Hi, the network companies we sell to are rebuilding their small 10 kV substations, and they keep asking for a complete feeder cell. Please design one: a metal-clad switchgear cell with a withdrawable circuit breaker. It stands in a row, and switches, protects and meters one three-phase cable. We expect 300 a year, at a works cost of about 9,000 euros.

Ratings: 10 kV (12 kV highest), 630 A, 20 kA for 3 s with a 51 kA peak (1 s will do for the earthing circuit), 42 kV for a minute, 75 kV impulse, all to IEC 62271-200. It works indoors at up to 40 °C, without fans or any gas to handle. Cells stand at a 900 mm pitch. Station doors and aisles allow 2.65 m of height, 1.95 m of depth over everything, and 1.1 t. The plug contacts are the common 35 mm round ones, 210 mm between poles. Busbar links are 80 mm wide with four M12 bolts on a 40 mm square. Cable lugs need a 50 mm pad with two M12 bolts 40 mm apart, and earth links are 30 x 6 mm with two M10 bolts 30 mm apart. The cable, three cores of 300 mm², comes up through the floor. Control supply is 220 V.

One person must be able to isolate the breaker and take it out, without tools or lifting gear, and no hand operation may need over 250 N. The breaker must never travel while closed, and the cable may only be earthed once the breaker is isolated. People will work on the cable while the row's busbars are live. The breaker must still trip 30 s after the control supply fails, and by hand after that. If something arcs inside, the gas must go away from the person in front. We have a general sheet-metal, welding, paint and machine shop, and suppliers for castings, forgings, mouldings, extrusions, springs, plating, resin work, ceramics, windings and furnace work.

The designer's answer:

## What the ratings ask for

- **Voltage.** 75 kV impulse needs about 120 mm of air from bare live metal to earth. I aim for 130 between phases.
- **Heat.** Copper bar 50 x 8 is 400 mm²: 630 / 400 = 1.6 A/mm², and 2.2 beside a 13.5 bolt hole. For the fault, 20 kA x √3 / 400 = 87 A√s/mm².
- **Force.** At 51 kA, poles 210 apart push each other with 0.866 x 0.2 x 51² / 0.21 = 2.1 kN/m. Busbars 270 apart get 1.7 kN/m, or 1.5 kN over one 900 cell.
- **Width.** An outer pole's bar ends 235 from the centre line. Another 120 of air puts the partition's window edge at 355, which leaves room for posts and side sheets within 450.

## Where everything stands

| Choice | Taken | Other way, and why it loses |
|---|---|---|
| Breaker carriage | Truck on the floor | A cassette at waist height needs a lifting trolley |
| Interrupter | Vacuum | SF6 needs gas handling |
| Busbars | In a box on the roof | Behind the cable bay they add at least 120 + 10 + 120 = 250 of depth: 1,740 + 250 = 1,990, over the limit |
| Busbar metal | Aluminium 80 x 10, 0.8 A/mm² | Copper of that size weighs 14 kg a cell, not 4; cost decides |
| Breaker drive | Three magnetic actuators on one beam | A charged-spring drive adds motor, ratchet, cam and latches; cost decides |
| Sheet metal | Laser, turret press and brake | Press tools don't pay at 300 a year |

The body is 1,700 high. A steel partition 897 behind the front closes off the truck bay. Behind it, an earthed steel shelf at 1,080 separates the cable compartment from the upper contacts, which stay live with the busbars. The upper tulips reach down to 1,204, so a shelf 3 thick leaves them 121 of air; at 1,084 and 6 thick it would leave 114. Small plates close the hollow posts at its level. The relay cabinet stands on the roof in front of the busbar box.

## Plugging in and pulling out

Each pole has two tulips of 12 sprung fingers on 35 mm contacts. With an estimated 25 N a finger, sliding takes 6 x 12 x 25 x 0.25 = 450 N. I allow 1,300 N for entry and rolling. A Tr20x4 screw moves the truck 200 in 50 turns. Ideal torque is 1,300 x 4 / 2π = 0.83 N m. At 16 % efficiency that is 5.2 N m, or 65 N on the 80 mm crank. The screw locks itself.

In service the tulip's nose passes the contact's tip by 25; in test the gap is 175. Two earthed shutters fall into it by their own weight. They lap the 280 high windows by 10 above and below, and stand 124 from the contacts. Ramps on the truck lift them again.

To leave the cell, the operator pulls the plug and two sprung latches. The truck then rolls off its rails onto its wheels' flanges.

## Closing, holding, tripping

The contacts open 9, and the drive travels 3 further to load the contact springs. Each spring presses with about 146 N/mm x 10 = 1.46 kN. With 0.4 kN from the opening spring, a magnet works against 1.9 kN; I estimate that it holds 3.3 kN.

By hand, a 300 mm lever with a 30 mm arm prises the magnets off through a rocker: 190 N x 300/30 x 150/55 = 5.2 kN, against 3 x 1.4 = 4.2 kN.

Protection runs on 24 V from a 1 kJ store. The relay takes 8 W and seven auxiliary relays 1 W each: 1,000 J / 15 W = 67 s. The tripping pulse itself comes from capacitors in the actuator module, which must hold their charge as long.

## Interlocks made of steel

- The rocker also moves a bolt. With the breaker closed, it stands 12 deep in a seat in the truck's left guide rod. Opening lifts it 17 and frees the truck. The rod has seats for service and test only, so the breaker can't close between them.
- The earthing shaft pushes a rod 191 forward. In service its tip is 3 from the truck, so the shaft can't turn. Once the cable is earthed, the rod keeps the truck out.
- A spring strut throws the earthing blades in past dead centre, so their speed doesn't depend on the hand.

## Pieces and how they are made

| Pieces | Material | Process, and what it asks of the shape |
|---|---|---|
| Frame channels, floor, roof, partition | S235, mostly 3 and 4 mm | Laser, brake, weld, powder; corners are relieved, earth seats masked |
| Doors, covers, busbar walls | DC01, 2 and 2.5 mm | Laser or turret press, which forms the louvres; brake |
| Truck frame | S235 tube 80 x 40 | Saw, drill, weld; 6 mm wall in the cross members, which are tapped |
| Main bars | Copper 50 x 8 | Saw, bend at 8 mm inside radius, drill, tin the joints |
| Post insulators, poles, bushings, transformers | Cast epoxy | Moulded round inserts; the round ribs are drafted |
| Fixed contacts, stems | Copper, silvered | Turned |
| Contact fingers, 72 a cell | Copper, silvered | Blanked: 21,600 a year carry a tool |
| Interrupters | Ceramic, Kovar, OFHC copper, copper-chromium, stainless | Fired, spun, turned and hydroformed pieces, brazed shut in a vacuum furnace |
| Actuator pots, cores, armatures | S235 | Turned; pole face and guide in one chucking |
| Shelf, hatch | Galvanised steel, 3 and 2 mm | Laser or turret press |
| Relief panel | G10 | Routed |

One 130 mm post insulator serves all 24 places.

**Bought:** arresters, earth-fault transformer, meters, relays, supply, switches, locks, oil dampers, connectors, bushes and fasteners.

## Order of assembly

1. Weld and coat the frame.
2. Fit transformers, bushings, insulators, bars and contacts.
3. Add shelf, shutters (askew, through the front), earth bars, cable cleat and earthing switch.
4. Bolt on the busbar box; fit busbars and risers.
5. Wire the relay panel on the bench, put it in its cabinet, and bolt that on.
6. Draw in the conduits; hang the relay door.
7. Build and wire the truck; roll it in.
8. Hang the doors, close rear and right side, test.

## Check against the brief

| Target | Verdict |
|---|---|
| 900 pitch | Met on the drawing: 900, side screws flush; nothing is left for tolerance, so the drawings must give the widths minus tolerances only |
| Height 2.65 m, depth 1.95 m | Met: 2,383 over the lid's screws; 1,740 from the meter's keys to the back |
| 1.1 t | Met by estimate: budget 800 kg, though the pieces may add up to 925; two 700 kg eye bolts lift it, pulled straight up from a spreader beam |
| 630 A at 40 °C without fans | To be tested: the doors are plain, so louvres are only in rear covers and busbar box, and the truck bay breathes through the partition's windows |
| 20 kA, 51 kA peak | To be tested. The earthing switch's 95 mm² lead is the hot spot: 17.4 kA to earth gives 183 A/mm² for 1 s, but PVC-insulated copper stands 143 and XLPE-insulated 176. That lead is missed: it must be 150 mm², with lugs to match |
| 42 kV, 75 kV | To be tested; air is set at 120 with hardly any reserve |
| Contacts, links, lugs, earth | Met: contacts 35 round at 210; busbar ends 80 wide, four 13.5 holes on a 40 square; cable pads 50 wide, two 13.5 holes 40 apart; earth bar 30 x 6, two 11 holes 30 apart |
| 300 mm² cable through the floor | Met: three cores in trefoil are about 82 across, the hole 100 |
| Switch, protect and meter it | Switching and protection are drawn. Metering is incomplete: the meter and its current transformers are drawn, but it also needs 3 x 100 V, and the cell has no voltage transformers. The buyer must say what in the row supplies that voltage |
| Control supply 220 V | Met: the supply unit makes 24 V from 220 |
| No gas to handle | Met: vacuum interrupters, with air and epoxy round them |
| One person, no tools or lifting gear | Met as drawn; crank and latches are on the truck, and the doors open with their key. Once the crank is turned from outside, its handle must stay on the cell, since a loose one would be a tool |
| Hand force 250 N | To be tested: crank 65 N and trip 190 N, both before the friction of working them through the door, earthing handle about 190 N to open, truck about 60 N to push and more up the rails' sloping noses |
| No travel while closed; earthing only when isolated | Met mechanically: closed, the bolt stands 12 deep in its seat; in service, the earthing shaft's rod is 3 from the truck |
| Cable work under live busbars | Met with shutters shut and lower cover off: partition, shutters, shelf and arc duct are all earthed steel, so the cell is class PM and metal-clad, where a laminate shelf would make it PI. The upper tulips have 121 of air to the shelf, against 120; a welded frame can eat up that 1, so the tolerances of shelf and contacts have to be worked out |
| Trip after 30 s, then by hand | 67 s by calculation; to be tested. Tripping by hand with the doors shut is missed: the lever is behind them, and they must be opened first. What has to be worked out is a drive through the door that lifts the lever's grip in service, 280 behind it, and in test, 80 behind it |
| Arc gas away from the front | Missed in part: flaps and lid open away from the operator, and the doors are plain, since louvres would let gas out at his knees. But the truck is racked, and tripped by hand, with the doors open, so I claim no internal-arc class. The openings for crank and hand trip must be closed against gas; the cell must then pass both the 630 A heat test and an internal-arc test |
| 9,000 euros | Not costed: bought parts and shop hours have to be priced before release; aluminium busbars, magnetic drive, untooled sheet and one common insulator serve it |

Other weak spots: the truck is racked with the doors open, and only a switch, not a mechanical lock, stops the breaker closing then. The crank must be turned from outside, and a mechanical lock must allow racking only with the doors shut and hold them shut until the truck is back in test. That is missed: what has to be worked out is a shaft through the left door to the screw, and how it blocks the doors' lock rods.

The relief panel ends 3 short of two ribs of the busbar box. Centred on its slots, it would reach 6 under them, which might hinder its opening.

The model below has neither the crank and hand trip worked from outside nor the lock between crank and doors. They hold up its release, since they guard whoever stands in front.

design.py (build123d, millimetres) builds the pieces and their assembly, and ends with product, the parts list, where each made piece names the folder of its shop programs. Its other words: bodies: what moves as one, the first standing still; joins: how the copies of a body hold; joints: a tree, each at 0 in the pose drawn; stops: copies that meet at the end of a range; loops: pins that close a linkage; couples: gears, screws, belts and cables; followers: pushed along until they touch; springs: their two ends; order: each copy with the way it comes from, and how far; show: about six seconds of the product at work; stands: false if it is held, hung or bolted down; mounted: what a wall, door or bench holds; yearly: how many are made in a year; spec: the ratings, loads, sizes and flows of such a product; drives: what moves each axis; tools: tool points with their payload; harnesses: wires and cables with their ends, holds and runs, cut to length; fills: oil, gas, sand, potting or vacuum in a vessel, not drawn. Part 1 of 9:

FILE: design.py
"""10 kV 630 A metal-clad switchgear cell with a roll-out vacuum breaker truck, drawn in service with the breaker closed."""

import math
from contextlib import contextmanager
from itertools import pairwise

from build123d import *


# x = 0 is the cell's centre line, y = 0 the frame's front face, z = 0 the floor. A pair is (from, to) or a point.
WIDTH, HEIGHT, DEPTH, BODY_H, DOOR_DEEP = 900, 2380, 1639, 1700, 25
HALF = WIDTH / 2
SIDES = (-1, 1)
POLE_PITCH = 210  # 12 kV breaker trucks
PHASES = (-POLE_PITCH, 0, POLE_PITCH)
CLEAR = {3: 3.4, 4: 4.5, 5: 5.5, 6: 6.6, 8: 9, 10: 11, 12: 13.5, 16: 17.5}
PITCH = {3: 0.5, 4: 0.7, 5: 0.8, 6: 1, 8: 1.25, 10: 1.5, 12: 1.75, 16: 2}
DRILL_POINT = 0.3  # its length for each mm across
FLANGED = {6: (10, 6.6, 14.2, 1.1), 8: (13, 8.1, 18, 1.2), 10: (15, 9.2, 22.3, 1.5), 12: (16, 11.5, 26.6, 1.8)}  # flats, head, flange, its edge
HEXAGONS = {4: (7, 2.8, 3.2), 8: (13, 5.3, 6.8), 10: (16, 6.4, 8.4), 12: (18, 7.5, 10.8), 25: (30, 0, 4)}  # flats, head, nut
PAN_HEADS = {3: (5.6, 2.4), 4: (8, 3.1), 6: (12, 4.6)}
SHOULDERS = {8: (13, 5.5, 11), 10: (16, 7, 13)}  # head, its height, thread length
CIRCLIPS = {  # groove, thickness, widest, lug height, lug width, plier hole, gap
    10: (9.6, 1, 1.8, 3.3, 3, 1.5, 2.4), 16: (15.2, 1, 2.2, 3.7, 3.4, 1.7, 3.3), 20: (19, 1.2, 2.6, 4, 4, 2, 3.6)}
CONICAL, CONTACT_WASHER = (29, 13, 3), (24, 12.4, 1.6)  # conical washers for M12: DIN 6796, and NF E 25-511 Z
DISC_SPRING, DISC_SQUEEZE = (16, 8.2, 0.6, 1.05), 0.3  # DIN 2093 B 16: outside, bore, sheet, free height
COUNTERSINK, CLINCH_HOLE, STUD_FLANGE, STUD_FLANGE_D = 13.44, 8.7, 1, 13  # M6: ISO 10642 head, self-clinching nut, weld stud
CABLE_LUGS = {6: (5.5, 1.7, 3.8, 8), 50: (12.4, 2.6, 9.8, 18), 95: (17, 3.5, 13.5, 24)}  # mm2: barrel, palm's thickness, bore, crimp
LUG_HOLES, BRAID_MOUTH, RING_T = {8: 8.4, 10: 10.5, 12: 13}, 1.5, 1  # the M6 ring terminals come crimped on their wires
LUG_PALMS = {  # mm2, stud, wide, length overall, grams
    "Earth lug M8": (6, 8, 14, 28, 3), "Cable lug M8": (50, 8, 18.5, 46, 16.5), "Cable lug M12": (50, 12, 20, 48, 16.3),
    "Braid lug M8": (95, 8, 25, 62, 41), "Braid lug M10": (95, 10, 25, 62, 40)}
CLIP_D, CLIP_W, CLIP_T, CLIP_REACH = 20, 15, 1, 21  # P-clip
GROMMET = (15, 25, 2, 22)  # bore, flange, its thickness, lip
TIE_SLOT, TIE_SLOT_PITCH, TIE_HOLE, CORNER_TIE = (7, 4), 12, 6, 18  # a cable tie goes through two slots, or through holes and round an edge or a corner
TIE_RAIL_W, TIE_RAIL_H, TIE_RAIL_FOOT, TIE_RAILS = 12, 14, 25, {"Long tie rail": 440, "Short tie rail": 120}  # spot-welded on where a sheet may have no slots
ENTRY_W, ENTRY_H, ENTRY_DEEP = 4.8, 8, 6  # the mouth of a screw clamp takes a twin ferrule

# Frame
SHEET_T, SIDE_T, FRAME_T, PLATE_T, CORNER_GAP = 2, 2.5, 3, 4, 0.3
INSIDE, FLOOR, CEILING = HALF - SIDE_T, PLATE_T, BODY_H - FRAME_T
POST_W, OPENING, MID_OPENING = 60, 400, 382.5  # a post's web; half the way between corner posts and between mid posts
MID_Y, REAR_Y = 900, 1620  # the mid posts' front face, the rear posts' back face
FRONT_BAY, REAR_BAY = (POST_W, MID_Y), (MID_Y + POST_W, REAR_Y - POST_W)
ROW_HOLE, ROW_HOLE_Z = 13, (150, 1620)  # bolts to the next cell
ANCHOR_HOLE, ANCHORS = 18, [(s * 230, y) for s in SIDES for y in (180, 1520)]
CROSS_H, CROSS_FLANGE, CROSS_HOLE_IN, CROSS_HOLE_X = 50, 40, 21, (-300, 0, 300)
STIFF_DEEP, FRONT_STIFF_Y, REAR_STIFF_Y, REAR_STIFF_W = 30, 410, 1260, 200
STIFF_X = INSIDE - STIFF_DEEP
BEAM_W, BEAM_FLANGE = 80, 40  # the channels that carry insulators
CONTACT_BEAM_X, CONTACT_BEAM_W = 350, 70  # the lowest stands on legs, clear of the earthing link and 120 from its knives
GUIDE_TOP, GUIDE_X, NOTCH_X = 80.5, 380, 402  # the channels that hold the truck down
RAIL_X, RAIL_W, RAIL_H, RAIL_Y, RAIL_NOSE = 322, 20, 12, (85, MID_Y), (80, 5)  # the nose, long and high at its tip, leads the wheels on at 5 degrees
RAIL_PIN, RAIL_PIN_Y = (8, 14), 130  # a pin in the floor and a notch in the partition set each rail to the gauge
FLANGE_WAY = (16, 110)  # notches in which the wheels' flanges run on the room's floor until the rails take the treads
PARTITION_X, PARTITION_Y = 398, MID_Y - FRAME_T
WINDOW_X, WINDOW_H = 355, 280
HATCH_X, HATCH_Z, HATCH_LAP = 320, (830, 1030), 22
HATCH_BOLT_X, HATCH_BOLT_Z = (-300, 0, 300), (HATCH_Z[0] - HATCH_LAP / 2, HATCH_Z[1] + HATCH_LAP / 2)
HATCH_BOLTS = [(x, z) for x in HATCH_BOLT_X for z in HATCH_BOLT_Z]
STRIP_W, STRIP_T, STRIP_END = 16, 8, 10  # tapped strips behind the sheet, for screws that are undone in service or shaken
RIB_W, RIB_T, RIB_Z = 30, 6, (460, 800, 1080)
RIB_TIE_X, RIB_TIE_IN = (310, 100, -110), 9  # the ties of the transformers' wires
POST_TIE_X, POST_TIE_Z, STIFF_TIE_Z = 424, (540, 350, 170), (850, 590, 330)  # ties down the right mid post and the left rear stiffener
TOP_TIE_X, TOP_TIE_Y, BAY_TIE_X, BAY_TIE_Y = 418, range(360, 800, 130), 404, range(1000, 1560, 130)  # ties along the rails of both bays
HEAD_TIE_X, HEAD_TIE_Y, SCREEN_TIE_Y = (330, 170), 1595, 320  # ties in the rear head rail and on the top screen
SHELF_Z, SHELF_T, SHELF_X, LEDGE_W, LEDGE_T = 1080, 3, 397, 80, 6  # its top is 121 below the upper tulips
SHELF_BOLTS = [(s * 386, y) for s in SIDES for y in (1000, 1520)]
VENT, VENT_Y = (470, 210), 1470  # an arc among the cables goes up a duct of its own, and out by the rear flap
ARC_DUCT_W, ARC_DUCT_T, ARC_DUCT_Y, ARC_DUCT_Z = 490, 1.5, (1355, REAR_Y), (SHELF_Z + SHELF_T, 1605)
OUTLET_W, OUTLET_Z = 476, (1370, 1585)
GRILLE_W, GRILLE_X, GRILLE_Y = 12, range(-300, 301, 24), (1286, 1534)  # an arc at the upper contacts bends up the leaf that shuts it, and lifts the lid
GRILLE_LEAF, GRILLE_SCREWS = (640, (1255, 1547), 1), [(x, GRILLE_Y[0] - 20) for x in (-280, 0, 280)]  # the leaf ends 3 before the busbar box's ribs
SIDE_SCREWS = [(y, z) for y in (POST_W / 2, MID_Y + POST_W / 2, REAR_Y - POST_W / 2) for z in (100, 600, 1100, 1560)]
SIDE_SCREW_D, SIDE_SCREW_HOLE, SIDE_SCREW_HEAD = 5, 5.8, 9.2  # DIN 965, flush, so that the next cell stands close
COVER_X, COVER_Z = 444, ((8, 1057), (1061, 1694))
COVER_BOLT_X, COVER_BOLT_Z = 420, ((110, 540, 970), (1140, 1610))
EYE_X, EYE_Y = 405, 825
LIFT_BLOCK, LIFT_T = ((-17, 33), (-25, MID_Y - EYE_Y)), 20  # from the eye bolt; it leads the cell's weight into the mid post
FLAP_X, FLAP_Y, FLAP_LIP, FLAP_LAP = 320, (480, 860), 20, 20  # it lies by its weight, and lifts at 0.2 kPa
BULLET_D, BULLET_L, BULLET_OFF, BULLET_X = 12, 60, 8, 200  # weld-on hinges of flap and lid
FLAP_HINGE = (FLAP_Y[0] - BULLET_OFF, BODY_H + BULLET_OFF)
REAR_HINGE, REAR_SWING = (REAR_Y + SHEET_T + BULLET_OFF, 1345), 40  # hooks stop the rear flap where it turns the gas upward
REAR_FLAP_W, REAR_FLAP_H, REAR_FLAP_LIP, REAR_CHEEK, REAR_HOOK = OUTLET_W - 6, 310, 15, (52, 236), 18  # heights from the hinge
CATCH, CATCH_POT, CATCH_SCREWS = (46, 25, 20), 18, 32  # its magnet lets the rear flap go at 0.9 kPa
CATCH_AT, CATCH_REACH, REAR_SWITCH_X = (0, REAR_Y - 15, CEILING - CROSS_H), 15 + SHEET_T, 50
LOUVRE_L, LOUVRE_W, LOUVRE_H, LOUVRES, LOUVRE_PITCH = 125, 16, 7, 16, 24
COVER_LOUVRES = [((-x, x), low + 490, LOUVRE_PITCH) for x, (low, _) in zip((POLE_PITCH, 327), COVER_Z)]  # columns, top, pitch

# Lower doors
DOOR_X, DOOR_Z, SEAM_X, SEAM, DOOR_GAP = 445, (12, 1686), 135, 4, 3
DOOR_STIFFENER_X, DOOR_STIFFENER_Z = 92, (27, 1636)  # along the seam; an eye at each end takes a lock rod
DOOR_EYE_X, DOOR_EYE_W, DOOR_EYE_T = (20, 119), 32, 8
HINGE_Z, HINGE_SCREW_X, HINGE_SCREW_PITCH = (280, 1460), 390, 20
HINGE_X, HINGE_Y, HINGE_PIN, HINGE_EYE_T, DOOR_SWING = 437, -17.5, 6, 10, 100
LEAF_T, LEAF_H, LEAF_L, LEAF_CURL = 2.5, 40, 60, 300
HINGE_BORE = HINGE_PIN + 0.2
STRAP_X, STRAP_Z, STRAP_RISE = 370, (1320, 1790), 100  # earth straps of the lower doors and the relay door
LOCK_X, LOCK_Z, LOCK_PLATE, LOCK_SCREWS = 186, 865, (34, 72, 4), 52
LOCK_BARREL, LOCK_SPINDLE, LOCK_SQUARE, LOCK_CAM_R, LOCK_CAM_Y = 22, 16, 10, 25, (12, 15.5)
LOCK_ROD_W, LOCK_ROD_Y, LOCK_ROD_OFF, LOCK_ROD_ENDS, LOCK_GUIDE_Z = 24, (16, 22), 21, (6, 1668), (46, 740, 990, 1624)  # the rods bear 8 kPa on both doors
KEEPER_H, KEEPER_SLOT = 12, (LOCK_ROD_W + 2, 7)
LOCK_THROW = LOCK_CAM_R * math.sin(math.radians(45))

# Relay cabinet
RELAY_DEEP, RELAY_FLANGE, RELAY_LIP = 420, 30, 25
RELAY_DOOR_X, RELAY_DOOR_Z = 433, (1712, 2374)
LOOM_HOLE, LOOM_HOLE_AT, WIRE_SLOT_Y, WIRE_SLOT_Z = 56, (54, 2336), (225, 390), (2346, 2368)  # wires to the next cell
RELAY_BOLTS = [(s * 300, y) for s in SIDES for y in (70, 350)]
RELAY_HINGE, RELAY_HINGE_Z, FORK_W, FORK_H, FORK_GAP, RELAY_SWING = (-442, -18), (1760, 2324), 14, 46, 15.4, 120
FORK_SCREWS, HANDLE_DEEP = 30, DOOR_DEEP + SHEET_T + 0.6
STAY_W, STAY_SLOT, STAY_SHOULDER, STAY_BRACKET, STAY_Z = 20, 8.2, 4, (80, 22, 12, 8), HEIGHT - RELAY_LIP - 1  # the bracket: wide, deep, hole, thick
STAY_PINS = ((-222, SHEET_T - DOOR_DEEP + STAY_BRACKET[2]), (-150, SHEET_T + STAY_BRACKET[2]))  # on the door, and on the cabinet
STAY_ARMS = [Vector(pin) - Vector(RELAY_HINGE) for pin in STAY_PINS]
STAY_SHUT, STAY_OPEN = (STAY_ARMS[1] - STAY_ARMS[0].rotate(Axis.Z, -swing) for swing in (0, RELAY_SWING))
HANDLE_AT, HANDLE_L, HANDLE_OUT, HANDLE_PLATE, HANDLE_SCREWS = (388, 1997), 102, 40, (32, 62, 4), 44
LAMPS = [(-345 + 70 * k, 2285) for k in range(3)]
LAMP_BEZEL, LAMP_LENS, LAMP_HOLE = 32, 21, 22.5  # 22 mm hole
TOGGLES, TOGGLE_SCREWS, TOGGLE_PIVOT, TOGGLE_TILT = [(-345 + 70 * k, 2210) for k in range(6)], 36, 2, 13
AMMETER_AT, AMMETER, AMMETER_CUT = (-310, 2105), 72, 68  # meter 72, cutout 68
DIAL, NEEDLE_AT = 58, (19, -19)
ROTARIES, ROTARY_PLATE, ROTARY_KNOB, ROTARY_SCREWS = [(-314, 1920), (-207, 1920)], 64, 44, 28
METER_X, METER_W, METER_Z, METER_DEEP, METER_COVER_DEEP = 136, 172, (1950, 2042, 2268), 74, 42
METER_SCREWS = [(METER_X, 2286), (METER_X - 72, 1990), (METER_X + 72, 1990)]
METER_WINDOW, METER_WINDOW_AT, METER_PORT = (126, 54), 166, (48, 62)  # from the joint with the terminal cover
METER_KEYS, METER_SEALS = [(-52 + 21 * k, 100) for k in range(3)], [(s * 74, -14) for s in SIDES]
METER_WIRE_HOLE, METER_BLOCK = (METER_X, 1968), 32
DOOR_CLAMPS = {  # of the door's units: number, pitch, the mouths' height from the unit's origin, their depth behind the door's face
    "lamp": (2, 8, -11, 35), "toggle": (2, 10, -4, 32), "rotary": (3, 10, 8, 66), "ammeter": (2, 14, 8, 51), "meter": (7, 8, -METER_BLOCK, -22)}
PANEL_X, PANEL_Z, PANEL_Y = 405, (1752, 2352), 390  # mounting plate
APRON_X, APRON_Y, APRON_Z = (-50, 282), 275, 1745  # its lower edge is folded forward; the cables that come up through the floor are tied on there
APRON_TIE_Y, HEATER_TIE_X, HOSE_TIE_X, SWITCH_TIE_X, CONDUIT_TIES = 292, -26, 60, (95, 120, 145, 170), ((268, 335), (312, 1768))  # the last: (x, y) on the apron, (x, z) on the plate
PANEL_BOLTS = [(s * 345, z) for s in SIDES for z in (1890, 2285)]
DIN_Z, DIN_L, DIN_SCREW_X = (1850, 2040, 2240), 720, (-350, 0, 350)
DIN_FACE = PANEL_Y - 7.5
DUCT_Z, DUCT, DUCT_PITCH, DUCT_SLOT = (1930, 2150, 2330), (40, 60), 20, 10
SIDE_DUCT_X, SIDE_DUCT_Z = (DIN_L + DUCT[0]) / 2 + 2, (DUCT_Z[0], DUCT_Z[-1])  # an upright duct joins their right ends
GLAND_HOLE, GLANDS, HOSE_GLAND = 25.4, [(360, 330), (360, 380)], (170, 75)  # gland hole M25
GLAND_THREAD, GLAND_L, GLAND_SEAT = 12, 26, 4  # from its shoulder: the thread, the body, and the floor of the conduit's socket
SOCKET, SOCKET_SCREWS, SOCKET_SHELF = (94, 44, 28), 110, (130, 50)  # control plug
CONDUIT_D, CONDUIT_BORE, CONDUIT_SLOPE, CONDUIT_TIE_Y = 23, 17, 52, range(490, 880, 90)
CONDUIT_STAY = (35, 3)  # the slanting flat bar that they lie on
CONDUIT_DROP_Z, CONDUIT_CLIP_Z, SWITCH_GLAND, SWITCH_GLAND_PITCH = 1520, (1367, 1413), (250, 200), 9
ROOF_GROMMET, POST_GROMMET = (350, 1020), (418, 1657)  # the cables of the lid's and the rear flap's switches lie in the right top rails
PLUG_H, PLUG_ENTRY, PLUG_PULL, HOSE_Z = 60, (67, 35), 13, 1250  # the hose enters the plug from the side: reach and height
PLUG_PIN, PLUG_LATCH_AT, PLUG_LATCH_R, PLUG_LATCH_SWING = (5, 101), 12, 26, 30  # the pins of socket and plug, and the lever over them
LOOM_Z, LOOM_ARM_W, PANEL_EARTH_AT, CABINET_EARTH_Y = 2164, 30, (270, 1800), 330
LOOM_CLIPS = (Vector(-345, 170, 2180), Vector(-385, 30, 2080))  # the door's loom hangs in a loop between two arms, clear of both flanges with the door open
DOOR_RAILS = ((-105, LOOM_Z), (-260, 2040), (METER_X, 2070))  # the middles of the tie rails on the door
BOX_RAIL_Z, TRUCK_RAIL_AT, CASE_TIE_X, CASE_TIE_Z = 2000, (-170, 360), (-240, -150, -30, 90), 644
COIL_PLUG_X, COIL_PLUG_Y = (38, -38, -38), 460  # each coil's plug lies so far beside its pole
LIGHT, LIGHT_AT, LIGHT_STUDS, LIGHT_RAIL_AT = (300, 32, 20), (100, 150), 330, (-120, 240)  # cabinet lamp
HEATER, HEATER_AT, HEATER_SCREWS = (110, 50, 60), (-100, 110), 130  # on the cabinet's floor, 200 from thermostat and ducts
BOARD, BOARD_Z, CARRIER_W, CARRIER_SCREWS = (250, 107.5, 1.6), 11, 112, [(-46, 4.5), (46, 4.5)]  # actuator module
HOOD_Y, HOOD_TOP, HOOD_T, HOOD_TAB, MODULE_END_T = (-37, 50), 100, 2, 40, 3  # the hood's middle line
CLAMP_PITCH, CLAMP_Y, CLAMP_BLOCKS = 9.52, -43.5, ((-105, 2), (48, 2), (108, 3), (82, 2))  # middle and poles: supply, coils, commands, ready
BOARD_CLAMPS = [x + CLAMP_PITCH * (k - (poles - 1) / 2) for x, poles in CLAMP_BLOCKS for k in range(poles)]
MODULE_W = BOARD[0] + 2 * (MODULE_END_T + PAN_HEADS[3][1])
DIN_UNITS = {  # wide, high, deep, nose, shoulder, clamps in a row
    "Miniature breaker": (35.6, 85, 68, 45, 44, 2), "Rail terminal": (99.2, 47.7, 42, 33.4, 31.5, 16), "End stop": (9.5, 45, 35, 20, 28, 1),
    "Protection relay": (160, 120, 110, 90, 44, 12), "Power supply": (80, 120, 110, 80, 44, 2),
    "Auxiliary relay": (27, 80, 76, 36, 30, 4), "Thermostat": (33, 60, 43, 40, 30, 2)}
DIN_UNITS["Test terminal"] = DIN_UNITS["Rail terminal"]
TERMINAL_WAYS, TERMINAL_PITCH = DIN_UNITS["Rail terminal"][-1], 6.2
BRIDGE_PINS, BRIDGE_PIN, BRIDGES = 8, (3, 1.5, 12), (9, 34)  # plug-in bridges join every other way from these on: 24 V, and the secondaries' earth
DIN_STARTS, DIN_ROWS = (-52.5, -355, -339), (  # from the lowest rail up
    ["Thermostat"] + ["Rail terminal"] * 2 + ["Test terminal"],
    ["Protection relay", "Actuator module", "Power supply"] + ["Auxiliary relay"] * 7,
    ["Rail terminal"] * 3 + ["Miniature breaker"] * 5)

# Busbar box
BOX_Y, BOX_FLANGE, BOX_TOP = (900, 1630), 60, (HEIGHT - SHEET_T, HEIGHT - 12)
BOX_BOLT_Y = (MID_Y + 35, REAR_Y - CROSS_HOLE_IN)
BOX_LOUVRES = ((-327, 327), 2140, 20)
LID_LIP, LID_HINGE = 25, (BOX_Y[0] - BULLET_OFF, HEIGHT - 14)
LID_SCREWS, SHEAR_D, SHEAR_L = [(s * BULLET_X, BOX_Y[1] - 17) for s in SIDES], 4, 16  # nylon screws, which an arc tears at 450 N each
BOX_RIB_X, BOX_RIB_H, BOX_RIB_WINDOW = (-110, 110), 77.5, (60, 40, 42)  # the window for the ratchet: long, wide, middle
BOX_TIE, BOX_TIE_Z, BOX_TIE_BOLT_Z, BOX_TIE_LEG = (40, 8), 2365, 2336, 45
BOX_RIB_Y = (BOX_Y[0] + SIDE_T + BOX_RIB_H, BOX_Y[1] - SIDE_T - BOX_RIB_H)
BUSBAR_W, BUSBAR_T, BUSBAR_X = 80, 10, (-325, 325)  # 125 from a row's end screen; in a row, links 410 long lap the ends of one cell's bars and the next's
END_SCREW_Z, END_SCREW_IN = (1760, 2040, 2320), 35  # tapped in the walls' flanges for that screen
BUSBAR_Y, BUSBAR_Z = (1110, 1410, 1410), (2200, 1930, 2200)  # front face and middle, by phase

# Main circuit
BAR_W, BAR_T, BAR_EDGE, BAR_END, BAR_PITCH = 50, 8, 2, 20, 40  # bar end 50
POST_H, POST_CORE, POST_SHED, POST_SHEDS = 130, 56, 76, 6
INSERTS = {6: (11, 16, 12), 8: (14, 18, 14), 10: (18, 24, 19), 12: (24, 32, 26)}  # thread: outside, length, depth
CONTACT_Z = (280, 1240)
CONTACT_D, CONTACT_L, CONTACT_BASE, CONTACT_BORE = 35, 110, 20, 25  # fixed contact 35
LINK_Y = 1120  # front face of the bars behind the fixed contacts
LINK_MID = LINK_Y + BAR_T / 2
BUSHING_Y = LINK_Y + 1.5 * BAR_T
BUSHING_L, BUSHING_BAR, BUSHING_CORE, BUSHING_SHED = 150, 240, 76, 100  # lengths to each side of the roof
BUSHING_FLANGE, BUSHING_FLANGE_T, BUSHING_BOLTS = 130, 16, 100
RISER_FOOT, DROPPER_TOP = BODY_H + BUSHING_BAR - 2 * BAR_PITCH, BODY_H - BUSHING_BAR + 2 * BAR_PITCH
RISER_Z, RISER_SLOPE = (1975, 2010), 30  # where the risers bend
CT_Z, CT_W, CT_L, CT_H = 600, 148, 270, LINK_Y - MID_Y
CT_BOLTS, CT_PAD, CT_PAD_AT, CT_AXIS, CT_ROD = (110, 220), (40, 80, 25), 60, 85, 24
CT_CORE, CT_BUILD, CT_CORE_AT = (56, 110, 28), 5, 22  # bore, outside and width of a core; the winding's build
CT_BLOCK, CT_BLOCK_AT, CT_CLAMPS = (90, 16, 30), 60, (-30, -10, 10, 30)  # secondary terminals
CT_LEG_T, CT_RIBS, CT_LEADS, CT_LEADS_R = 12, (130, 155, 180), 5, 37
CABLE_BAR_Z, CABLE_PAD_Y, CABLE_PAD_Z, CABLE_POST_Y, ARRESTER_Y = 820, 1456, 700, 1315, 1205
HUNG_Z = CABLE_BAR_Z + BAR_T / 2 + POST_H  # where arresters and posts hang from their beams
CABLE_Y, CABLE_HOLE, RING_CT, RING_CT_Z, RING_CT_BOLTS = 1470, 100, (100, 180, 55), 120, 140  # for three cores of 300 mm2 in trefoil, 82 over all
RING_CT_BOX, RING_CT_CLAMPS, STAND_TIE_AT, SENSOR_TIE_Z = 12, 14, (CABLE_Y + 30, 70), 110  # its terminal box and clamps; the ties on its stand and on the sensor's
STAND, CLEAT, CLEAT_BORE, CLEAT_Z, CLEAT_BOLTS = (200, 140), (130, 50, 60), 82, 81, 106  # the cleat's half: wide, high, deep
STEM_Y, STEM_SLOT, STEM_THREAD, BRAZE_GAP = (900, 985), 30, 20, 0.1
FINGERS, FINGER_T, FINGER_Y, FINGER_R, FINGER_LANDS, GARTERS = 12, 5, (-21, 50), (21, 33), ((-15, -11), (34, 44)), (-10, 36)  # tulip 35
CAGE_T, CAGE_R, GARTER_D, GARTER_WIRE, GARTER_GRIP = 3, (23, 30), 6, 1.2, 0.3
TOE_RING, TOE_RING_AT, TOE_RING_PLAY = (48, 42), 22, 0.4  # it floats with the fingers; off the fixed contact they rest on it, with a throat of 33.8

# Truck
RACK, WITHDRAW = 200, 900
TUBE_W, TUBE_H, TUBE_R, TAPPED_WALL = 40, 80, 6, 6
TRUCK_X, TRUCK_Y, TRUCK_Z = (335, 375), (335, 860), (30, 110)  # the side members
UPRIGHT_Y = TRUCK_Y[0] + TUBE_H  # its back face
TOP_POST_Y = 700
TOP_BEAM_Z = CONTACT_Z[1] + BAR_T / 2 + POST_H
TRUCK_TOP = TOP_BEAM_Z + TUBE_H
WHEEL_D, WHEEL_FLANGE, WHEEL_X, WHEEL_Y, AXLE_D, AXLE_X = 100, 122, (299, 311, 331), (439, 756), 20, (292, 395)  # in the room it rolls on the flanges, 5 lower
BUSH_D = 26  # flanged bushes of wheels and racking screw
WHEEL_LIP = (20.5, 2.5)  # bore and thickness; before the bush's end, it leads the rail's side thrust into the circlip
WHEELS = {f"{end} {side} wheel": (s, y) for s, side in zip(SIDES, ("left", "right")) for y, end in zip(WHEEL_Y, ("front", "rear"))}
AXLE_Z = FLOOR + RAIL_H + WHEEL_D / 2
SHIELD_X, SHIELD_Y, SHIELD_Z, SHIELD_BOLT_X, SHIELD_BOLT_Z = 389, TRUCK_Y[0] - SIDE_T, (115, 1560), TRUCK_X[0] - STRIP_W / 2, (760, 1420)
SCREEN_T, SCREEN_Y, SCREEN_Z, SCREEN_HOLE = 1.5, (132, 340), (108, SHIELD_Z[1] + 8), (300, 1628)  # from service to test, screens leave 11 beside the shield and 8 over it
SOCKET_AT = Vector(-290, SHIELD_Y - SOCKET_SHELF[1] / 2, SCREEN_Z[1] - 3 - PLUG_H - SOCKET[2])  # the top screen keeps the plug in, except in the test position
GRAB_X, GRAB_Z, GRAB_L, GRAB_OUT, GRAB_D, GRAB_R = 270, 1080, 180, 55, 14, 25
GRAB_LINE = [(-GRAB_L / 2, 0), (-GRAB_L / 2, GRAB_OUT), (GRAB_L / 2, GRAB_OUT), (GRAB_L / 2, 0)]
SCREW_Z, SCREW_D, SCREW_LEAD, NUT_D, NUT_HOLE, NUT_BOLTS, CRANK_R = 250, 20, 4, 36, 36.5, 54, 80  # Tr20x4; 65 N on the crank gives 1.3 kN
SHIELD_BOLTS = [(s * SHIELD_BOLT_X, z) for s in SIDES for z in (SCREW_Z, *SHIELD_BOLT_Z)]
NUT_FLANGE, NIPPLE_THREAD, NIPPLE_SEAT = NUT_BOLTS + 16, 5.5, 10
ANCHOR_X, ANCHOR_Y, ANCHOR_Z, PEDESTAL_W = 395, (70, 130), (36, 76), 40
SHOE_W, SHOE_L, SHOE_LIP, SHOE_STEP, SHOE_Z = 30, 48, 5, -RAIL_W / 2 - 3, FLOOR + RAIL_H + 1  # its lip runs 3 inside the rail
SHOE_LEAD = (4, 12)  # the lip tapers at both ends
SLIDE_X, SLIDE_Z, SLIDE_D, SLIDE_SPIGOT, SLIDE_END = 150, 56, 30, 25, 455  # guide rods; they bear 5 kN of the screw against the interlock
SLIDE_TIP, SLIDE_SWITCH_Y = (19, 15), SLIDE_END - 2  # the service switch rides on the left rod, and runs down its 20 degree tip in the last 10
SLEEVE_D, SLEEVE_L, NUT_Y, COLLAR_Y = 38, 100, (339, 385), ANCHOR_Y[1] + 3
SLEEVE_BORES = (30.6, 33)  # the left one guides; the right one only keeps the anchor level, and takes up what welding pulls
CRANK_T, CRANK_GAP = 15, 3.2  # when it pulls, the crank bears on the flange of its bush
CRANK_Y = (ANCHOR_Y[0] - CRANK_GAP - CRANK_T, ANCHOR_Y[0] - CRANK_GAP)
WAVE_WASHER, WAVE_SQUEEZE = (39, 33, 0.5), 0.4
SCREW_STEPS = [y - COLLAR_Y for y in (CRANK_Y[0], NUT_Y[0] - RACK, NUT_Y[1])]  # its front end, the back of its collar, its far end
THREAD_ANGLE, THREAD_TIP, SCREW_ROOT, NUT_ROOT, NUT_CORE = 30, 1.45, 15.5, 20.5, 16  # ISO 2904 Tr20x4, 0.24 of backlash
CRANK_HUB, CRANK_BORE, GRIP_BORE, SCREW_END_THREAD = 40, SCREW_D + 0.05, 10.3, 22
WIRE_HOLE, COIL_LEAD_Y, COIL_LEAD_Z, SWITCH_LEAD_Z, SWITCH_LEAD_Y = 20, 465, 760, 180, 375
LATCH_X, LATCH_W, LATCH_T, LATCH_TRAVEL, LATCH_PEG_X, LATCH_PIN_Z = (60, 398), 40, 8, 20, (110, 330), 118
LATCH_PIN_D, LATCH_PIN_L, LATCH_SPRING = 8.03, 150, (12, 1.2, LATCH_X[0] - PEDESTAL_W / 2)
TAIL_W, TAIL_FOOT, TAIL_LEAD, TAIL_FINGER, TAIL_HOLE = 16, 366, 28, (344, 356), 18  # the finger meets its hole in the test position only
TAIL_Z = ANCHOR_Z[1] + 1.5 * LATCH_T
ANCHOR_STOP_T, ANCHOR_STOP_L, ANCHOR_STOP_Z = 12, 60, (22, 52)  # behind each end of the anchor beam; the axles pass 4 over it
EARTH_BAR, EARTH_STRIP_T, EARTH_STRIP_X, EARTH_STRIP_Y, EARTH_SCREW_Y = (30, 6), 10, 70, (140, 1030), (155, 600, 875)
EARTH_BAR_Y, EARTH_BAR_Z, EARTH_BOLT_X, BOND_BOLT_Y = REAR_Y - POST_W / 2, FLOOR + CROSS_H, (-310, -260, -100, EARTH_STRIP_X, 310), (985, 1015)
EARTH_BAR_X, EARTH_SLOT, EARTH_SLOT_Z = 395, (34, 12), EARTH_BAR_Z + 1.5 * EARTH_BAR[1]  # a 30 x 6 link passes post and side sheet, to the next cell or the station's earth
EARTH_LINK_X = [s * (EARTH_BAR_X - back) for s in SIDES for back in (15, 45)]  # bar end 30
WIPER_T, WIPER_W, WIPER_SLIT, WIPER_FREE = 3, 50, 3, 3  # it is bent so many degrees further than it sits, which gives each finger 100 N

# Vacuum interrupter, 12 kV 630 A 20 kA; depths run down from the fixed stem's face
GAP, WIPE = 9, 3
BOTTLE_L, BOTTLE_STEM, BOTTLE_THREAD, BOTTLE_HEAD, BOTTLE_COLLAR, SPIGOT = 200, 22, 25, (40, 8), (30, 3), (12, 3)
CERAMIC, ELECTRODE, BELLOWS, STEM_GUIDE = (68, 58, 62), (42, 8), (40, 29, 36), (40, 6, 20)  # diameters, then lengths
CUP_T, CUP_R, PETALS = 1, 2, 4
END_CAP, VAPOUR_SHIELD, BELLOWS_SHIELD = (52, 12, 28, 67), (52, 26, 36, 67), (46, 14, BOTTLE_STEM + BRAZE_GAP)  # bore, height, hole, flange
BOTTLE_WAIST = BOTTLE_HEAD[1] + END_CAP[1] + CERAMIC[2] + CUP_T
BOTTLE_FOOT, TOUCH = 2 * BOTTLE_WAIST - BOTTLE_HEAD[1], BOTTLE_WAIST - GAP / 2
BELLOWS_ENDS = (BOTTLE_FOOT - CUP_T - BELLOWS[2], BOTTLE_FOOT - CUP_T)
TWIST_PIN, TWIST_GROOVE = (3, 10), (3.2, 2)  # a pin in the guide keeps the stem from twisting the bellows
TWIST_AT = BOTTLE_FOOT + STEM_GUIDE[1] / 2
TWIST_WAY = (TWIST_AT - GAP - 0.5, TWIST_AT + 0.5)

# Breaker
POLE_Y, CASE_X, CASE_Y, CASE_Z = 530, 285, (445, 612), (540, 700)
DECK = CASE_Z[1]
CASE_BOLT_Z, LOW_POST_Z, SHROUD_NOTCH = (570, 670), (360, 590), (40, 30)
CHEEK_T = 6
CASE_COVER_BOLTS = [(s * POLE_PITCH / 2, CASE_Z[0] + 12) for s in SIDES]
CRUSH_D = 20  # sleeves through the uprights for the breaker's bolts
STROKE = GAP + WIPE
POLE_TOP, POLE_BORE, POLE_D, POLE_RIB, POLE_FOOT, POLE_FOOT_BOLTS, POLE_TOP_BOLTS = 1070, 72, 94, 112, 124, 96, (54, 72)
TERMINAL_Z, TERMINAL_T, TERMINAL_PAD_T, CAP_T, CAP_W, CAP_TOP = 890, 20, 15, 10, 80, 1180
CAP_CHAMFER = 14  # keeps 120 of air to the uprights
BAND_D, BAND_H, STEM_HOLE = 24, 17, 22.5  # sliding contact round the moving stem
LOW_ARM_Z, ARM_Y = 828, (CASE_Y[1] + BAR_T / 2, CASE_Y[1] + POST_H + BAR_T / 2)
SHROUD_W, SHROUD_T, SHROUD_TOP, SHROUD_CHAMFER, SHROUD_SCREW_X, SHROUD_SCREW_Z = 150, 2, 1190, (84, 40), 40, 670
PULL_ROD_L, PULL_ROD_D, DRIVE_ROD_D, DRIVE_ROD_THREAD = 140, (34, 50), 12, 24
SPANNER_HOLE, SPANNER_PITCH, SPANNER_DEEP, SPANNER_WAY = 4, 12, 5, 20  # through the tie beam a pin spanner sets the wipe and a depth gauge reads it
PULL_ROD_Z = POLE_TOP - BOTTLE_L - PULL_ROD_L
POT_D, POT_BORE, POT_H, POT_FLOOR, POT_BOLTS, POT_LEADS_AT, POT_LEADS_D, ROD_BUSH_D = 100, 88, 50, 8, 38, 15, 8, 14
MAGNET, CORE_D, CORE_FLANGE, SPRING_BORE, RESIDUAL_GAP, GLUE_LINE = (30, 82, 5), 54, 6, 30, 0.2, 0.05
POT_Z = DECK - PLATE_T - POT_H
CORE_H, CENTRING_H = POT_H - POT_FLOOR - MAGNET[2] - 2 * GLUE_LINE, MAGNET[2] + CORE_FLANGE
ARMATURE_H, ARMATURE_DISC, ARMATURE_HUB, ARMATURE_BORE, ARMATURE_WEB, ARMATURE_BOLTS, COLLAR_T = 66, 16, 64, 36, 10, 35, 8
ARMATURE_GUIDE, COIL_TURNS, COIL_WIRE = DRIVE_ROD_D + 0.1, 470, 0.85
BOBBIN_D, BOBBIN_T, BOBBIN_R, BOBBIN_DRAFT = (57, POT_BORE - 1), 1.5, 0.6, 0.3  # under and over the winding
TIE_Z, TIE_T, TIE_W, TIE_X = POT_Z - ARMATURE_H, 10, 64, 250
COLLAR_Z, COIL_H = POT_Z - ARMATURE_WEB - WIPE, 30
DRIVE_ROD_L = PULL_ROD_Z + 20 - COLLAR_Z
OPENING_SPRING, CONTACT_SPRING = (28, 3.5, POT_H - POT_FLOOR), (34, 6, ARMATURE_H - ARMATURE_WEB - WIPE - COLLAR_T)  # outside, wire, fitted
FREE_SPRINGS = {"Opening spring": (62, 5), "Contact spring": (55, 4), "Latch spring": (50, 10.5), "Strut spring": (140, 13.5)}  # free length, active coils
PILLAR_X, PILLAR_D, PILLAR_BORE, PILLAR_THREAD, BUFFER_T = 88, 16, 16.2, 20, 8
PILLAR_END = TIE_Z - TIE_T - STROKE - BUFFER_T
DAMPER_X, DAMPER, DAMPER_ROD, DAMPER_STROKE, DAMPER_SPARE = 56, (20, 38), (10, 19), 6, 1  # two oil dampers take the opening's 16.5 J in its last 6
DAMPER_BAR, DAMPER_PITCH, DAMPER_Z = (216, 50, 10), 1.5, PILLAR_END + BUFFER_T - DAMPER_SPARE
ROCKER_X, ROCKER_AT, ROCKER_TIP, ROCKER_W, ROCKER_TAPER, BOLT_Y, BOLT_D = -141, (475, 600), 280, (24, 36), 130, 395, 12
BOLT_HOLE, BOLT_SEAT_D, BOLT_SEAT_DEEP, BOLT_SEATS = 11, 12.5, 14, [BOLT_Y - ANCHOR_Y[0] - back for back in (0, RACK)]  # along the guide rod: service and test
ROCKER_TILT = math.degrees(math.atan(STROKE / 2 / (POLE_Y - ROCKER_AT[0])))
BOLT_PIN_Z = ROCKER_AT[1] - (ROCKER_AT[0] - BOLT_Y) * math.tan(math.radians(ROCKER_TILT))
BOLT_LIFT, BOLT_HEAD = 2 * (ROCKER_AT[1] - BOLT_PIN_Z), 24
BOLT_COLLAR, BOLT_COLLAR_BORE, DOG_Z, DOG_PLAY = (48, 14), 12.2, (114, 136), 3  # closed, the bolt's collar stands before the left latch's dog; drawn back, the dog lies under it
BOLT_COLLAR_AT = round(DOG_Z[1] + DOG_PLAY + BOLT_COLLAR[1] / 2 - BOLT_LIFT - BOLT_PIN_Z)
DOG_X = -SLIDE_X - BOLT_D / 2 - DOG_PLAY - LATCH_TRAVEL - LATCH_T

# Links and levers: a pin of 10 is pressed into one of a lug of 8 and a lever of 6, and runs in the other
PIN_D, PIN_HOLE, LUG_T, LEVER_T, LEVER_W, STUD_D, STUD_BORE, STUD_FOOT = 10, 10.2, 8, 6, 30, 16, 16.2, 30
LINK_T, STRUT_T, STRUT_HEAD = 10, 12, 32  # the earthing link; the strut's crank and stand, and its ends
ROLLER_W, ROLLER_SINK, ROLLER_SINK_D = 12, 3.1, 16.5  # the pin's head is sunk in the shutter roller
PIN_GRIPS = {"Link pin": LUG_T + 1 + LEVER_T + 0.3, "Earthing pin": LEVER_T + 1 + LINK_T + 0.3, "Strut pin": STRUT_T + 1 + STRUT_HEAD + 0.3,
             "Roller pin": ROLLER_W - ROLLER_SINK + LEVER_T + 0.3}

# Hand trip: lifted with 190 N, the lever prises the rocker up, and so the armatures off their magnets
TRIP_L, TRIP_ARM, TRIP_SWING, TRIP_STOP_R, TRIP_OUT, TRIP_PLAY = 300, 30, 12, 60, 10, 1
TRIP_BOSS, TRIP_GRIP = 44, (18, 26, 65, 8)  # the grip: foot, head, length, stud
TRIP_TOP = ROCKER_AT[1] - ROCKER_W[0] / 2 - (ROCKER_AT[0] - SHIELD_Y + TRIP_OUT) * math.tan(math.radians(ROCKER_TILT)) - TRIP_PLAY
TRIP_AT = (ROCKER_X + LEVER_T / 2 - TRIP_ARM, round(TRIP_TOP - LEVER_W / 2))

# Shutters
SHUTTER_X, SHUTTER_Y, SHUTTER_LAP, TIE_STRIP_W, SPACER_D, SPACER_BORE = 386, 884, 10, 30, 18, 8.2
TIE_SLOTS, TIE_SHOULDERS = (8.8, 13.5), (16, 20)  # the left tie guides; the right one floats 2.75 each way, under washers
SHUTTER_DROP = WINDOW_H + SHUTTER_LAP
SHUTTER_H = WINDOW_H + 2 * SHUTTER_LAP
SHUTTER_Z = [z + WINDOW_H / 2 for z in CONTACT_Z]  # lower edges, open
SHUTTER_NOTCH = (10, 60)  # its top corners pass the top rails
TIE_STRIP_Z = (SHUTTER_Z[0], SHUTTER_Z[1] + SHUTTER_H - SHUTTER_NOTCH[1])
SHUTTER_SCREWS = [(s * (SHUTTER_X - TIE_STRIP_W / 2), z) for s in SIDES for z in HATCH_BOLT_Z]
LEVER_X, LEVER_Z, LEVER_REACH, ROLLER_ARM, ROLLER_D, ROLLER_BORE = SHUTTER_X + 4, 290, 435, 82, 24, 10.2
LEVER_TILT = math.degrees(math.atan(SHUTTER_DROP / 2 / LEVER_REACH))
SHUTTER_PIN = (FRONT_STIFF_Y + LEVER_REACH, LEVER_Z + SHUTTER_DROP / 2)
RAMP_Y, RAMP_T, RAMP_ANGLE, RAMP_FALL, RAMP_H = 622, 10, 42, 60, 74
PEG_X, PEG_L, PEG_HEAD = 372, 27, (22, 3)  # the head keeps the lever's toe under the peg
LEVER_HUB, LEVER_EYE, LEVER_PLAY = (28, 24), 46, 0.06  # the hub lets the toe stray 1.2 to each side
LEVER_STOP, LEVER_STOP_AT = (10, 20), 280  # the bar that catches the fallen lever, and how far it stands from the stud
LEVER_STOP_Z = LEVER_Z - LEVER_STOP_AT * math.tan(math.radians(LEVER_TILT)) - LEVER_W / 2 / math.cos(math.radians(LEVER_TILT))
ROLLER_AT = (FRONT_STIFF_Y + ROLLER_ARM * math.cos(math.radians(LEVER_TILT)), LEVER_Z + ROLLER_ARM * math.sin(math.radians(LEVER_TILT)))

# Earthing switch
EARTH_AT, EARTH_D, EARTH_BORE, EARTH_X = (1320, 195), 30, 30.2, STIFF_X - 0.5
EARTH_BEARING, EARTH_BEARING_SCREWS, EARTH_BEARING_TILT = (56, 8), 84, 60
EARTH_ENDS, EARTH_COLLAR = (4 - STIFF_X, STIFF_X - 1), (54, 15)  # the left end floats 4 each way in a spacer; a clamp collar is set to the frame as welded
EARTH_DRIVE, EARTH_CRANK, EARTH_CRANK_X, EARTH_CRANK_ANGLE = (FRONT_STIFF_Y, 600), 80, 392, 111
LINK_RUN = Vector(EARTH_AT) - Vector(EARTH_DRIVE)
LOST_MOTION = 50  # the link's slot: past dead centre, at 50 degrees, the strut throws the blades ahead of the hand
EARTH_HANDLE, EARTH_HANDLE_W, EARTH_HANDLE_ANGLE = 550, 50, 225  # it reaches out between shield and screen
FOLD_AT, FOLD_GRIP, FOLD_W, FOLD_STOP = 524, (-110, 4), 22, 5.1  # the grip folds into the handle, to let the truck pass
STRUT_X, STRUT_R, STRUT_AT, STRUT_BUFFER = 259, 60, (EARTH_AT[0] + 209, EARTH_AT[1] - 18), (20, 15, 10)  # the buffer: across, high, stud

STRUT_BASE = Vector(STRUT_AT) - Vector(EARTH_AT)
STRUT_OPEN, STRUT_SHUT = (STRUT_BASE - Vector(STRUT_R, 0).rotate(Axis.Z, angle) for angle in (45, -45))
STRUT_SEAT, STRUT_ROD, STRUT_TUBE, STRUT_BORE = 27.5, (12, 88), (20, 75), (12.2, 70)  # from the pin; across and long
STRUT_SPRING = (STRUT_HEAD, 5, STRUT_OPEN.length - 2 * STRUT_SEAT)
HUB_D, HUB_L, HUB_PIN_D, HUB_PIN_AT, ARM_EYE = 45, 40, 8, 13, 64
BLADE_W, BLADE_T, BLADE_R, BLADE_BOLTS, KNIFE_L, KNIFE_H = 40, 5, (36, 189), (55, 95), 18, 25
BLADE_CLAMP = 150  # the sprung bolt; each blade presses on its knife with 200 N, and the handle needs 45 N to close and 190 N to open
KNIFE_SECTION = [(s * x, z - KNIFE_H / 2) for s in SIDES for x, z in [(2, 0), (LUG_T / 2, 15), (LUG_T / 2, KNIFE_H)][::s]]  # bevelled where the blades enter
STOP_X, STOP_ARM, STOP_ROD_Z, STOP_GUIDE_Y = 311, 135, (50, 80), 1180  # the rod's stroke of 191 is free only with the truck in test, and then keeps it there
STOP_HEAD, STOP_CAM_AT = ((-22, 58), (43, 122)), 30  # the rod's head, from its pin and from the floor; where it presses the sensor
STOP_ROD_X = STOP_X + 1.5 * LUG_T + 1
STOP_PIN = (EARTH_AT[0] + STOP_ARM * math.sin(math.radians(45)), EARTH_AT[1] - STOP_ARM * math.cos(math.radians(45)))
HUB_X = (*PHASES, STRUT_X + STRUT_T / 2, STOP_X + LUG_T / 2, EARTH_X - EARTH_BEARING[1] - HUB_L / 2)
DISC_R, DISC_SLOT_R, DISC_NOTCH, HANDLE_STOP_D = 64, 42, 5, 14
PLUNGER_L, PLUNGER_THREAD, PLUNGER_BALL, PLUNGER_TRAVEL = 33, 25, 10, 3.4
HANDLE_PAD = (45, (-57, 20), 15)  # the plate under the handle's stud and stop: wide, heights, thick
PLUNGER_AT = (EARTH_CRANK_X + LEVER_T / 2, EARTH_DRIVE[0], EARTH_DRIVE[1] - DISC_R - 0.5)
LINK_SLOT, CONDUIT_SLOT = (402, 18, (392, 500)), (414, 26, (645, 805))  # x, width and heights in the right mid post
BLADE_PACK, SHORTING_D, SHORTING_WALL, TIE_ROD_L = LUG_T + 2 * BLADE_T, 22, 5, 470
PADLOCK_HOLE, PADLOCK_REACH, SHUTTER_LOCK_OUT, SHUTTER_LOCK_Z = 9, 12, 19, 1400
PADLOCK_R = (FRAME_T + PADLOCK_REACH - EARTH_DRIVE[0]) / math.cos(math.radians(EARTH_HANDLE_ANGLE))  # from the handle's stud to the eyes in the front post

# Position switches, EN 50047: the back lies on z = 0, the screws on y = 0, the plunger points along y
SWITCH_W, SWITCH_DEEP, SWITCH_Y, SWITCH_SCREWS, SWITCH_TAIL = 31, 30, (-55, 12), [(-10, 0), (10, 0)], 70
SWITCH_AXIS, SWITCH_FREE, SWITCH_PRESS, SWITCH_PLATE = 12.5, 21, 4, (40, 14)  # the plate's width and its reach past the screws
SWITCH_PRESSED = SWITCH_FREE - SWITCH_PRESS
SWITCH_BORE = 5.8  # a gland's seal round a cable of 5.6

# Middle lines (y, z) of the bent bars
RISER_Y = (BUSHING_Y + BAR_T, BUSBAR_Y[1] - BAR_T / 2)
CAP_LEG = CASE_Y[1] - POLE_Y - CAP_T / 2
RISER_RISE = (RISER_Y[1] - RISER_Y[0]) * math.tan(math.radians(RISER_SLOPE))
BOND_Y, BOND_Z = EARTH_BAR_Y - 42, (FLOOR + EARTH_STRIP_T + EARTH_BAR[1] / 2, EARTH_BAR_Z + 1.5 * EARTH_BAR[1])
BOX_TIE_Y = (BOX_RIB_Y[0] + BOX_TIE[1] / 2, BOX_RIB_Y[1] - BOX_TIE[1] / 2)
BAR_LINES = {
    "Box tie": [(BOX_TIE_Y[0], BOX_TIE_Z - BOX_TIE_LEG), *[(y, BOX_TIE_Z) for y in BOX_TIE_Y], (BOX_TIE_Y[1], BOX_TIE_Z - BOX_TIE_LEG)],
    "Riser B": [(RISER_Y[0], RISER_FOOT), (RISER_Y[0], RISER_Z[1]), (RISER_Y[1], RISER_Z[1]), (RISER_Y[1], BUSBAR_Z[1] - BUSBAR_W / 2)],
    "Riser C": [(RISER_Y[0], RISER_FOOT), (RISER_Y[0], RISER_Z[0]), (RISER_Y[1], RISER_Z[0] + RISER_RISE), (RISER_Y[1], BUSBAR_Z[2] + BUSBAR_W / 2)],
    "Cable bar": [(LINK_MID, CT_Z + CT_PAD_AT - BAR_PITCH), (LINK_MID, CABLE_BAR_Z), (CABLE_PAD_Y, CABLE_BAR_Z), (CABLE_PAD_Y, CABLE_PAD_Z)],
    "Upper terminal": [(-POLE_D / 2, CAP_T / 2), (CAP_LEG, CAP_T / 2), (CAP_LEG, CAP_TOP - POLE_TOP)],
    "Upper arm": [(ARM_Y[0], CAP_TOP - 2 * BAR_PITCH), (ARM_Y[0], CONTACT_Z[1]), (STEM_Y[0] + STEM_SLOT, CONTACT_Z[1])],
    "Lower arm": [(ARM_Y[0], TERMINAL_Z + BAR_PITCH), (ARM_Y[0], LOW_ARM_Z), (ARM_Y[1], LOW_ARM_Z), (ARM_Y[1], CONTACT_Z[0]), (STEM_Y[0] + STEM_SLOT, CONTACT_Z[0])],
    "Earth bond": [(EARTH_STRIP_Y[1] - 2 * EARTH_BAR[0], BOND_Z[0]), (BOND_Y, BOND_Z[0]), (BOND_Y, BOND_Z[1]), (EARTH_BAR_Y + EARTH_BAR[0] / 2, BOND_Z[1])],
}


# ---------------------------------------------------------------- Features
# A sketch across X has the coordinates (y, z), across Y (x, z), across Z (x, y).
X, Y, Z = Vector(1, 0, 0), Vector(0, 1, 0), Vector(0, 0, 1)
WAYS = {"X": X, "Y": Y, "Z": Z}
CUT = Mode.SUBTRACT
MIDDLE = [(0, 0)]


def across(axis, at):
    return {"X": Plane.YZ.offset(at), "Y": Plane.XZ.offset(-at), "Z": Plane.XY.offset(at)}[axis]


def about(size, middle=0):
    return (middle - size / 2, middle + size / 2)


def mid(pair):
    return (pair[0] + pair[1]) / 2


def span(pair):
    return pair[1] - pair[0]


def polar(radius, angle, centre=(0, 0)):
    return (centre[0] + radius * math.cos(math.radians(angle)), centre[1] + radius * math.sin(math.radians(angle)))


def four(wide, high, centre=(0, 0)):
    return [(u, v) for u in about(wide, centre[0]) for v in about(high, centre[1])]


def block(x, y, z, mode=Mode.ADD):
    with Locations((mid(x), mid(y), mid(z))):
        Box(abs(span(x)), abs(span(y)), abs(span(z)), mode=mode)


def prism(axis, reach, corners, mode=Mode.ADD):
    """An outline of corners (u, v) or (u, v, radius), extruded along the axis."""
    with BuildSketch(across(axis, reach[0])) as outline:
        Polygon(*[c[:2] for c in corners], align=None)
        for u, v, radius in (c for c in corners if len(c) > 2 and c[2]):
            fillet(outline.vertices().sort_by_distance((u, v, 0))[0], radius)
    extrude(outline.sketch, amount=span(reach), dir=WAYS[axis], mode=mode)


def pad(axis, reach, wide, high, radius, centres=MIDDLE, mode=Mode.ADD):
    with BuildSketch(across(axis, reach[0])) as outline:
        with Locations(*centres):
            RectangleRounded(wide, high, radius)
    extrude(outline.sketch, amount=span(reach), dir=WAYS[axis], mode=mode)


def boss(axis, reach, d, centres=MIDDLE, mode=Mode.ADD):
    with BuildSketch(across(axis, reach[0])) as circles:
        with Locations(*centres):
            Circle(d / 2)
    extrude(circles.sketch, amount=span(reach), dir=WAYS[axis], mode=mode)


def drill(axis, reach, d, centres=MIDDLE):
    boss(axis, reach, d, centres, CUT)


def blind(mouths, way, d, deep):
    """Drilled holes that end in the drill's point."""
    for mouth in mouths:
        with BuildSketch(Plane(mouth, way, Y)) as section:
            Polygon((0, 0), (deep + DRILL_POINT * d, 0), (deep, d / 2), (0, d / 2), align=None)
        revolve(section.sketch, Axis(mouth, way), mode=CUT)


def slot(axis, reach, wide, start, end, mode=CUT):
    run = Vector(*end) - Vector(*start)
    with BuildSketch(across(axis, reach[0])) as outline:
        with Locations(Vector(*start) + run / 2):
            SlotCenterToCenter(run.length, wide, rotation=math.degrees(math.atan2(run.Y, run.X)))
    extrude(outline.sketch, amount=span(reach), dir=WAYS[axis], mode=mode)


def arm(thick, wide, start, end):
    """A flat arm with round ends, lying on z = 0."""
    slot("Z", (0, thick), wide, start, end, Mode.ADD)


def hexagon(reach, flats, mode=Mode.ADD):
    with BuildSketch(across("Z", reach[0])) as outline:
        RegularPolygon(flats / 2, 6, major_radius=False)
    extrude(outline.sketch, amount=span(reach), mode=mode)


def turned(corners, mode=Mode.ADD):
    """A half section of corners (diameter, z) or (diameter, z, radius), revolved about Z."""
    with BuildSketch(Plane.XZ) as section:
        Polygon(*[(c[0] / 2, c[1]) for c in corners], align=None)
        for d, z, radius in (c for c in corners if len(c) > 2):
            fillet(section.vertices().sort_by_distance((d / 2, z, 0))[0], radius)
    revolve(section.sketch, Axis.Z, mode=mode)


def sheds(core, shed, reach, count):
    """Corners for turned(): drafted ribs with rounded tips, from the first rib's middle to the last's."""
    heights = [reach[0] + k * span(reach) / (count - 1) for k in range(count)]
    return [c for z in heights for c in ((core, z - 4.5), (shed, z - 2.5, 2), (shed, z + 2.5, 2), (core, z + 4.5))]


def trapezoidal(root, crest, reach):
    """The groove of a right-hand thread about Z, from its root diameter out past the crest; a turn begins at each lead in `reach`."""
    mouth = crest + math.copysign(0.4, crest - root)
    flare = abs(mouth - root) / 2 * math.tan(math.radians(THREAD_ANGLE / 2))
    half = [(root / 2, THREAD_TIP / 2), (mouth / 2, THREAD_TIP / 2 + flare)]
    with BuildPart(mode=Mode.PRIVATE) as turn:
        with BuildLine():
            Helix(SCREW_LEAD, SCREW_LEAD, root / 2)
        with BuildSketch(Plane.XZ):
            Polygon(*half, *[(r, -z) for r, z in reversed(half)], align=None)
        sweep(is_frenet=True)
    with Locations(*[(0, 0, z) for z in range(*reach, SCREW_LEAD)]):
        add(turn.part, mode=CUT)
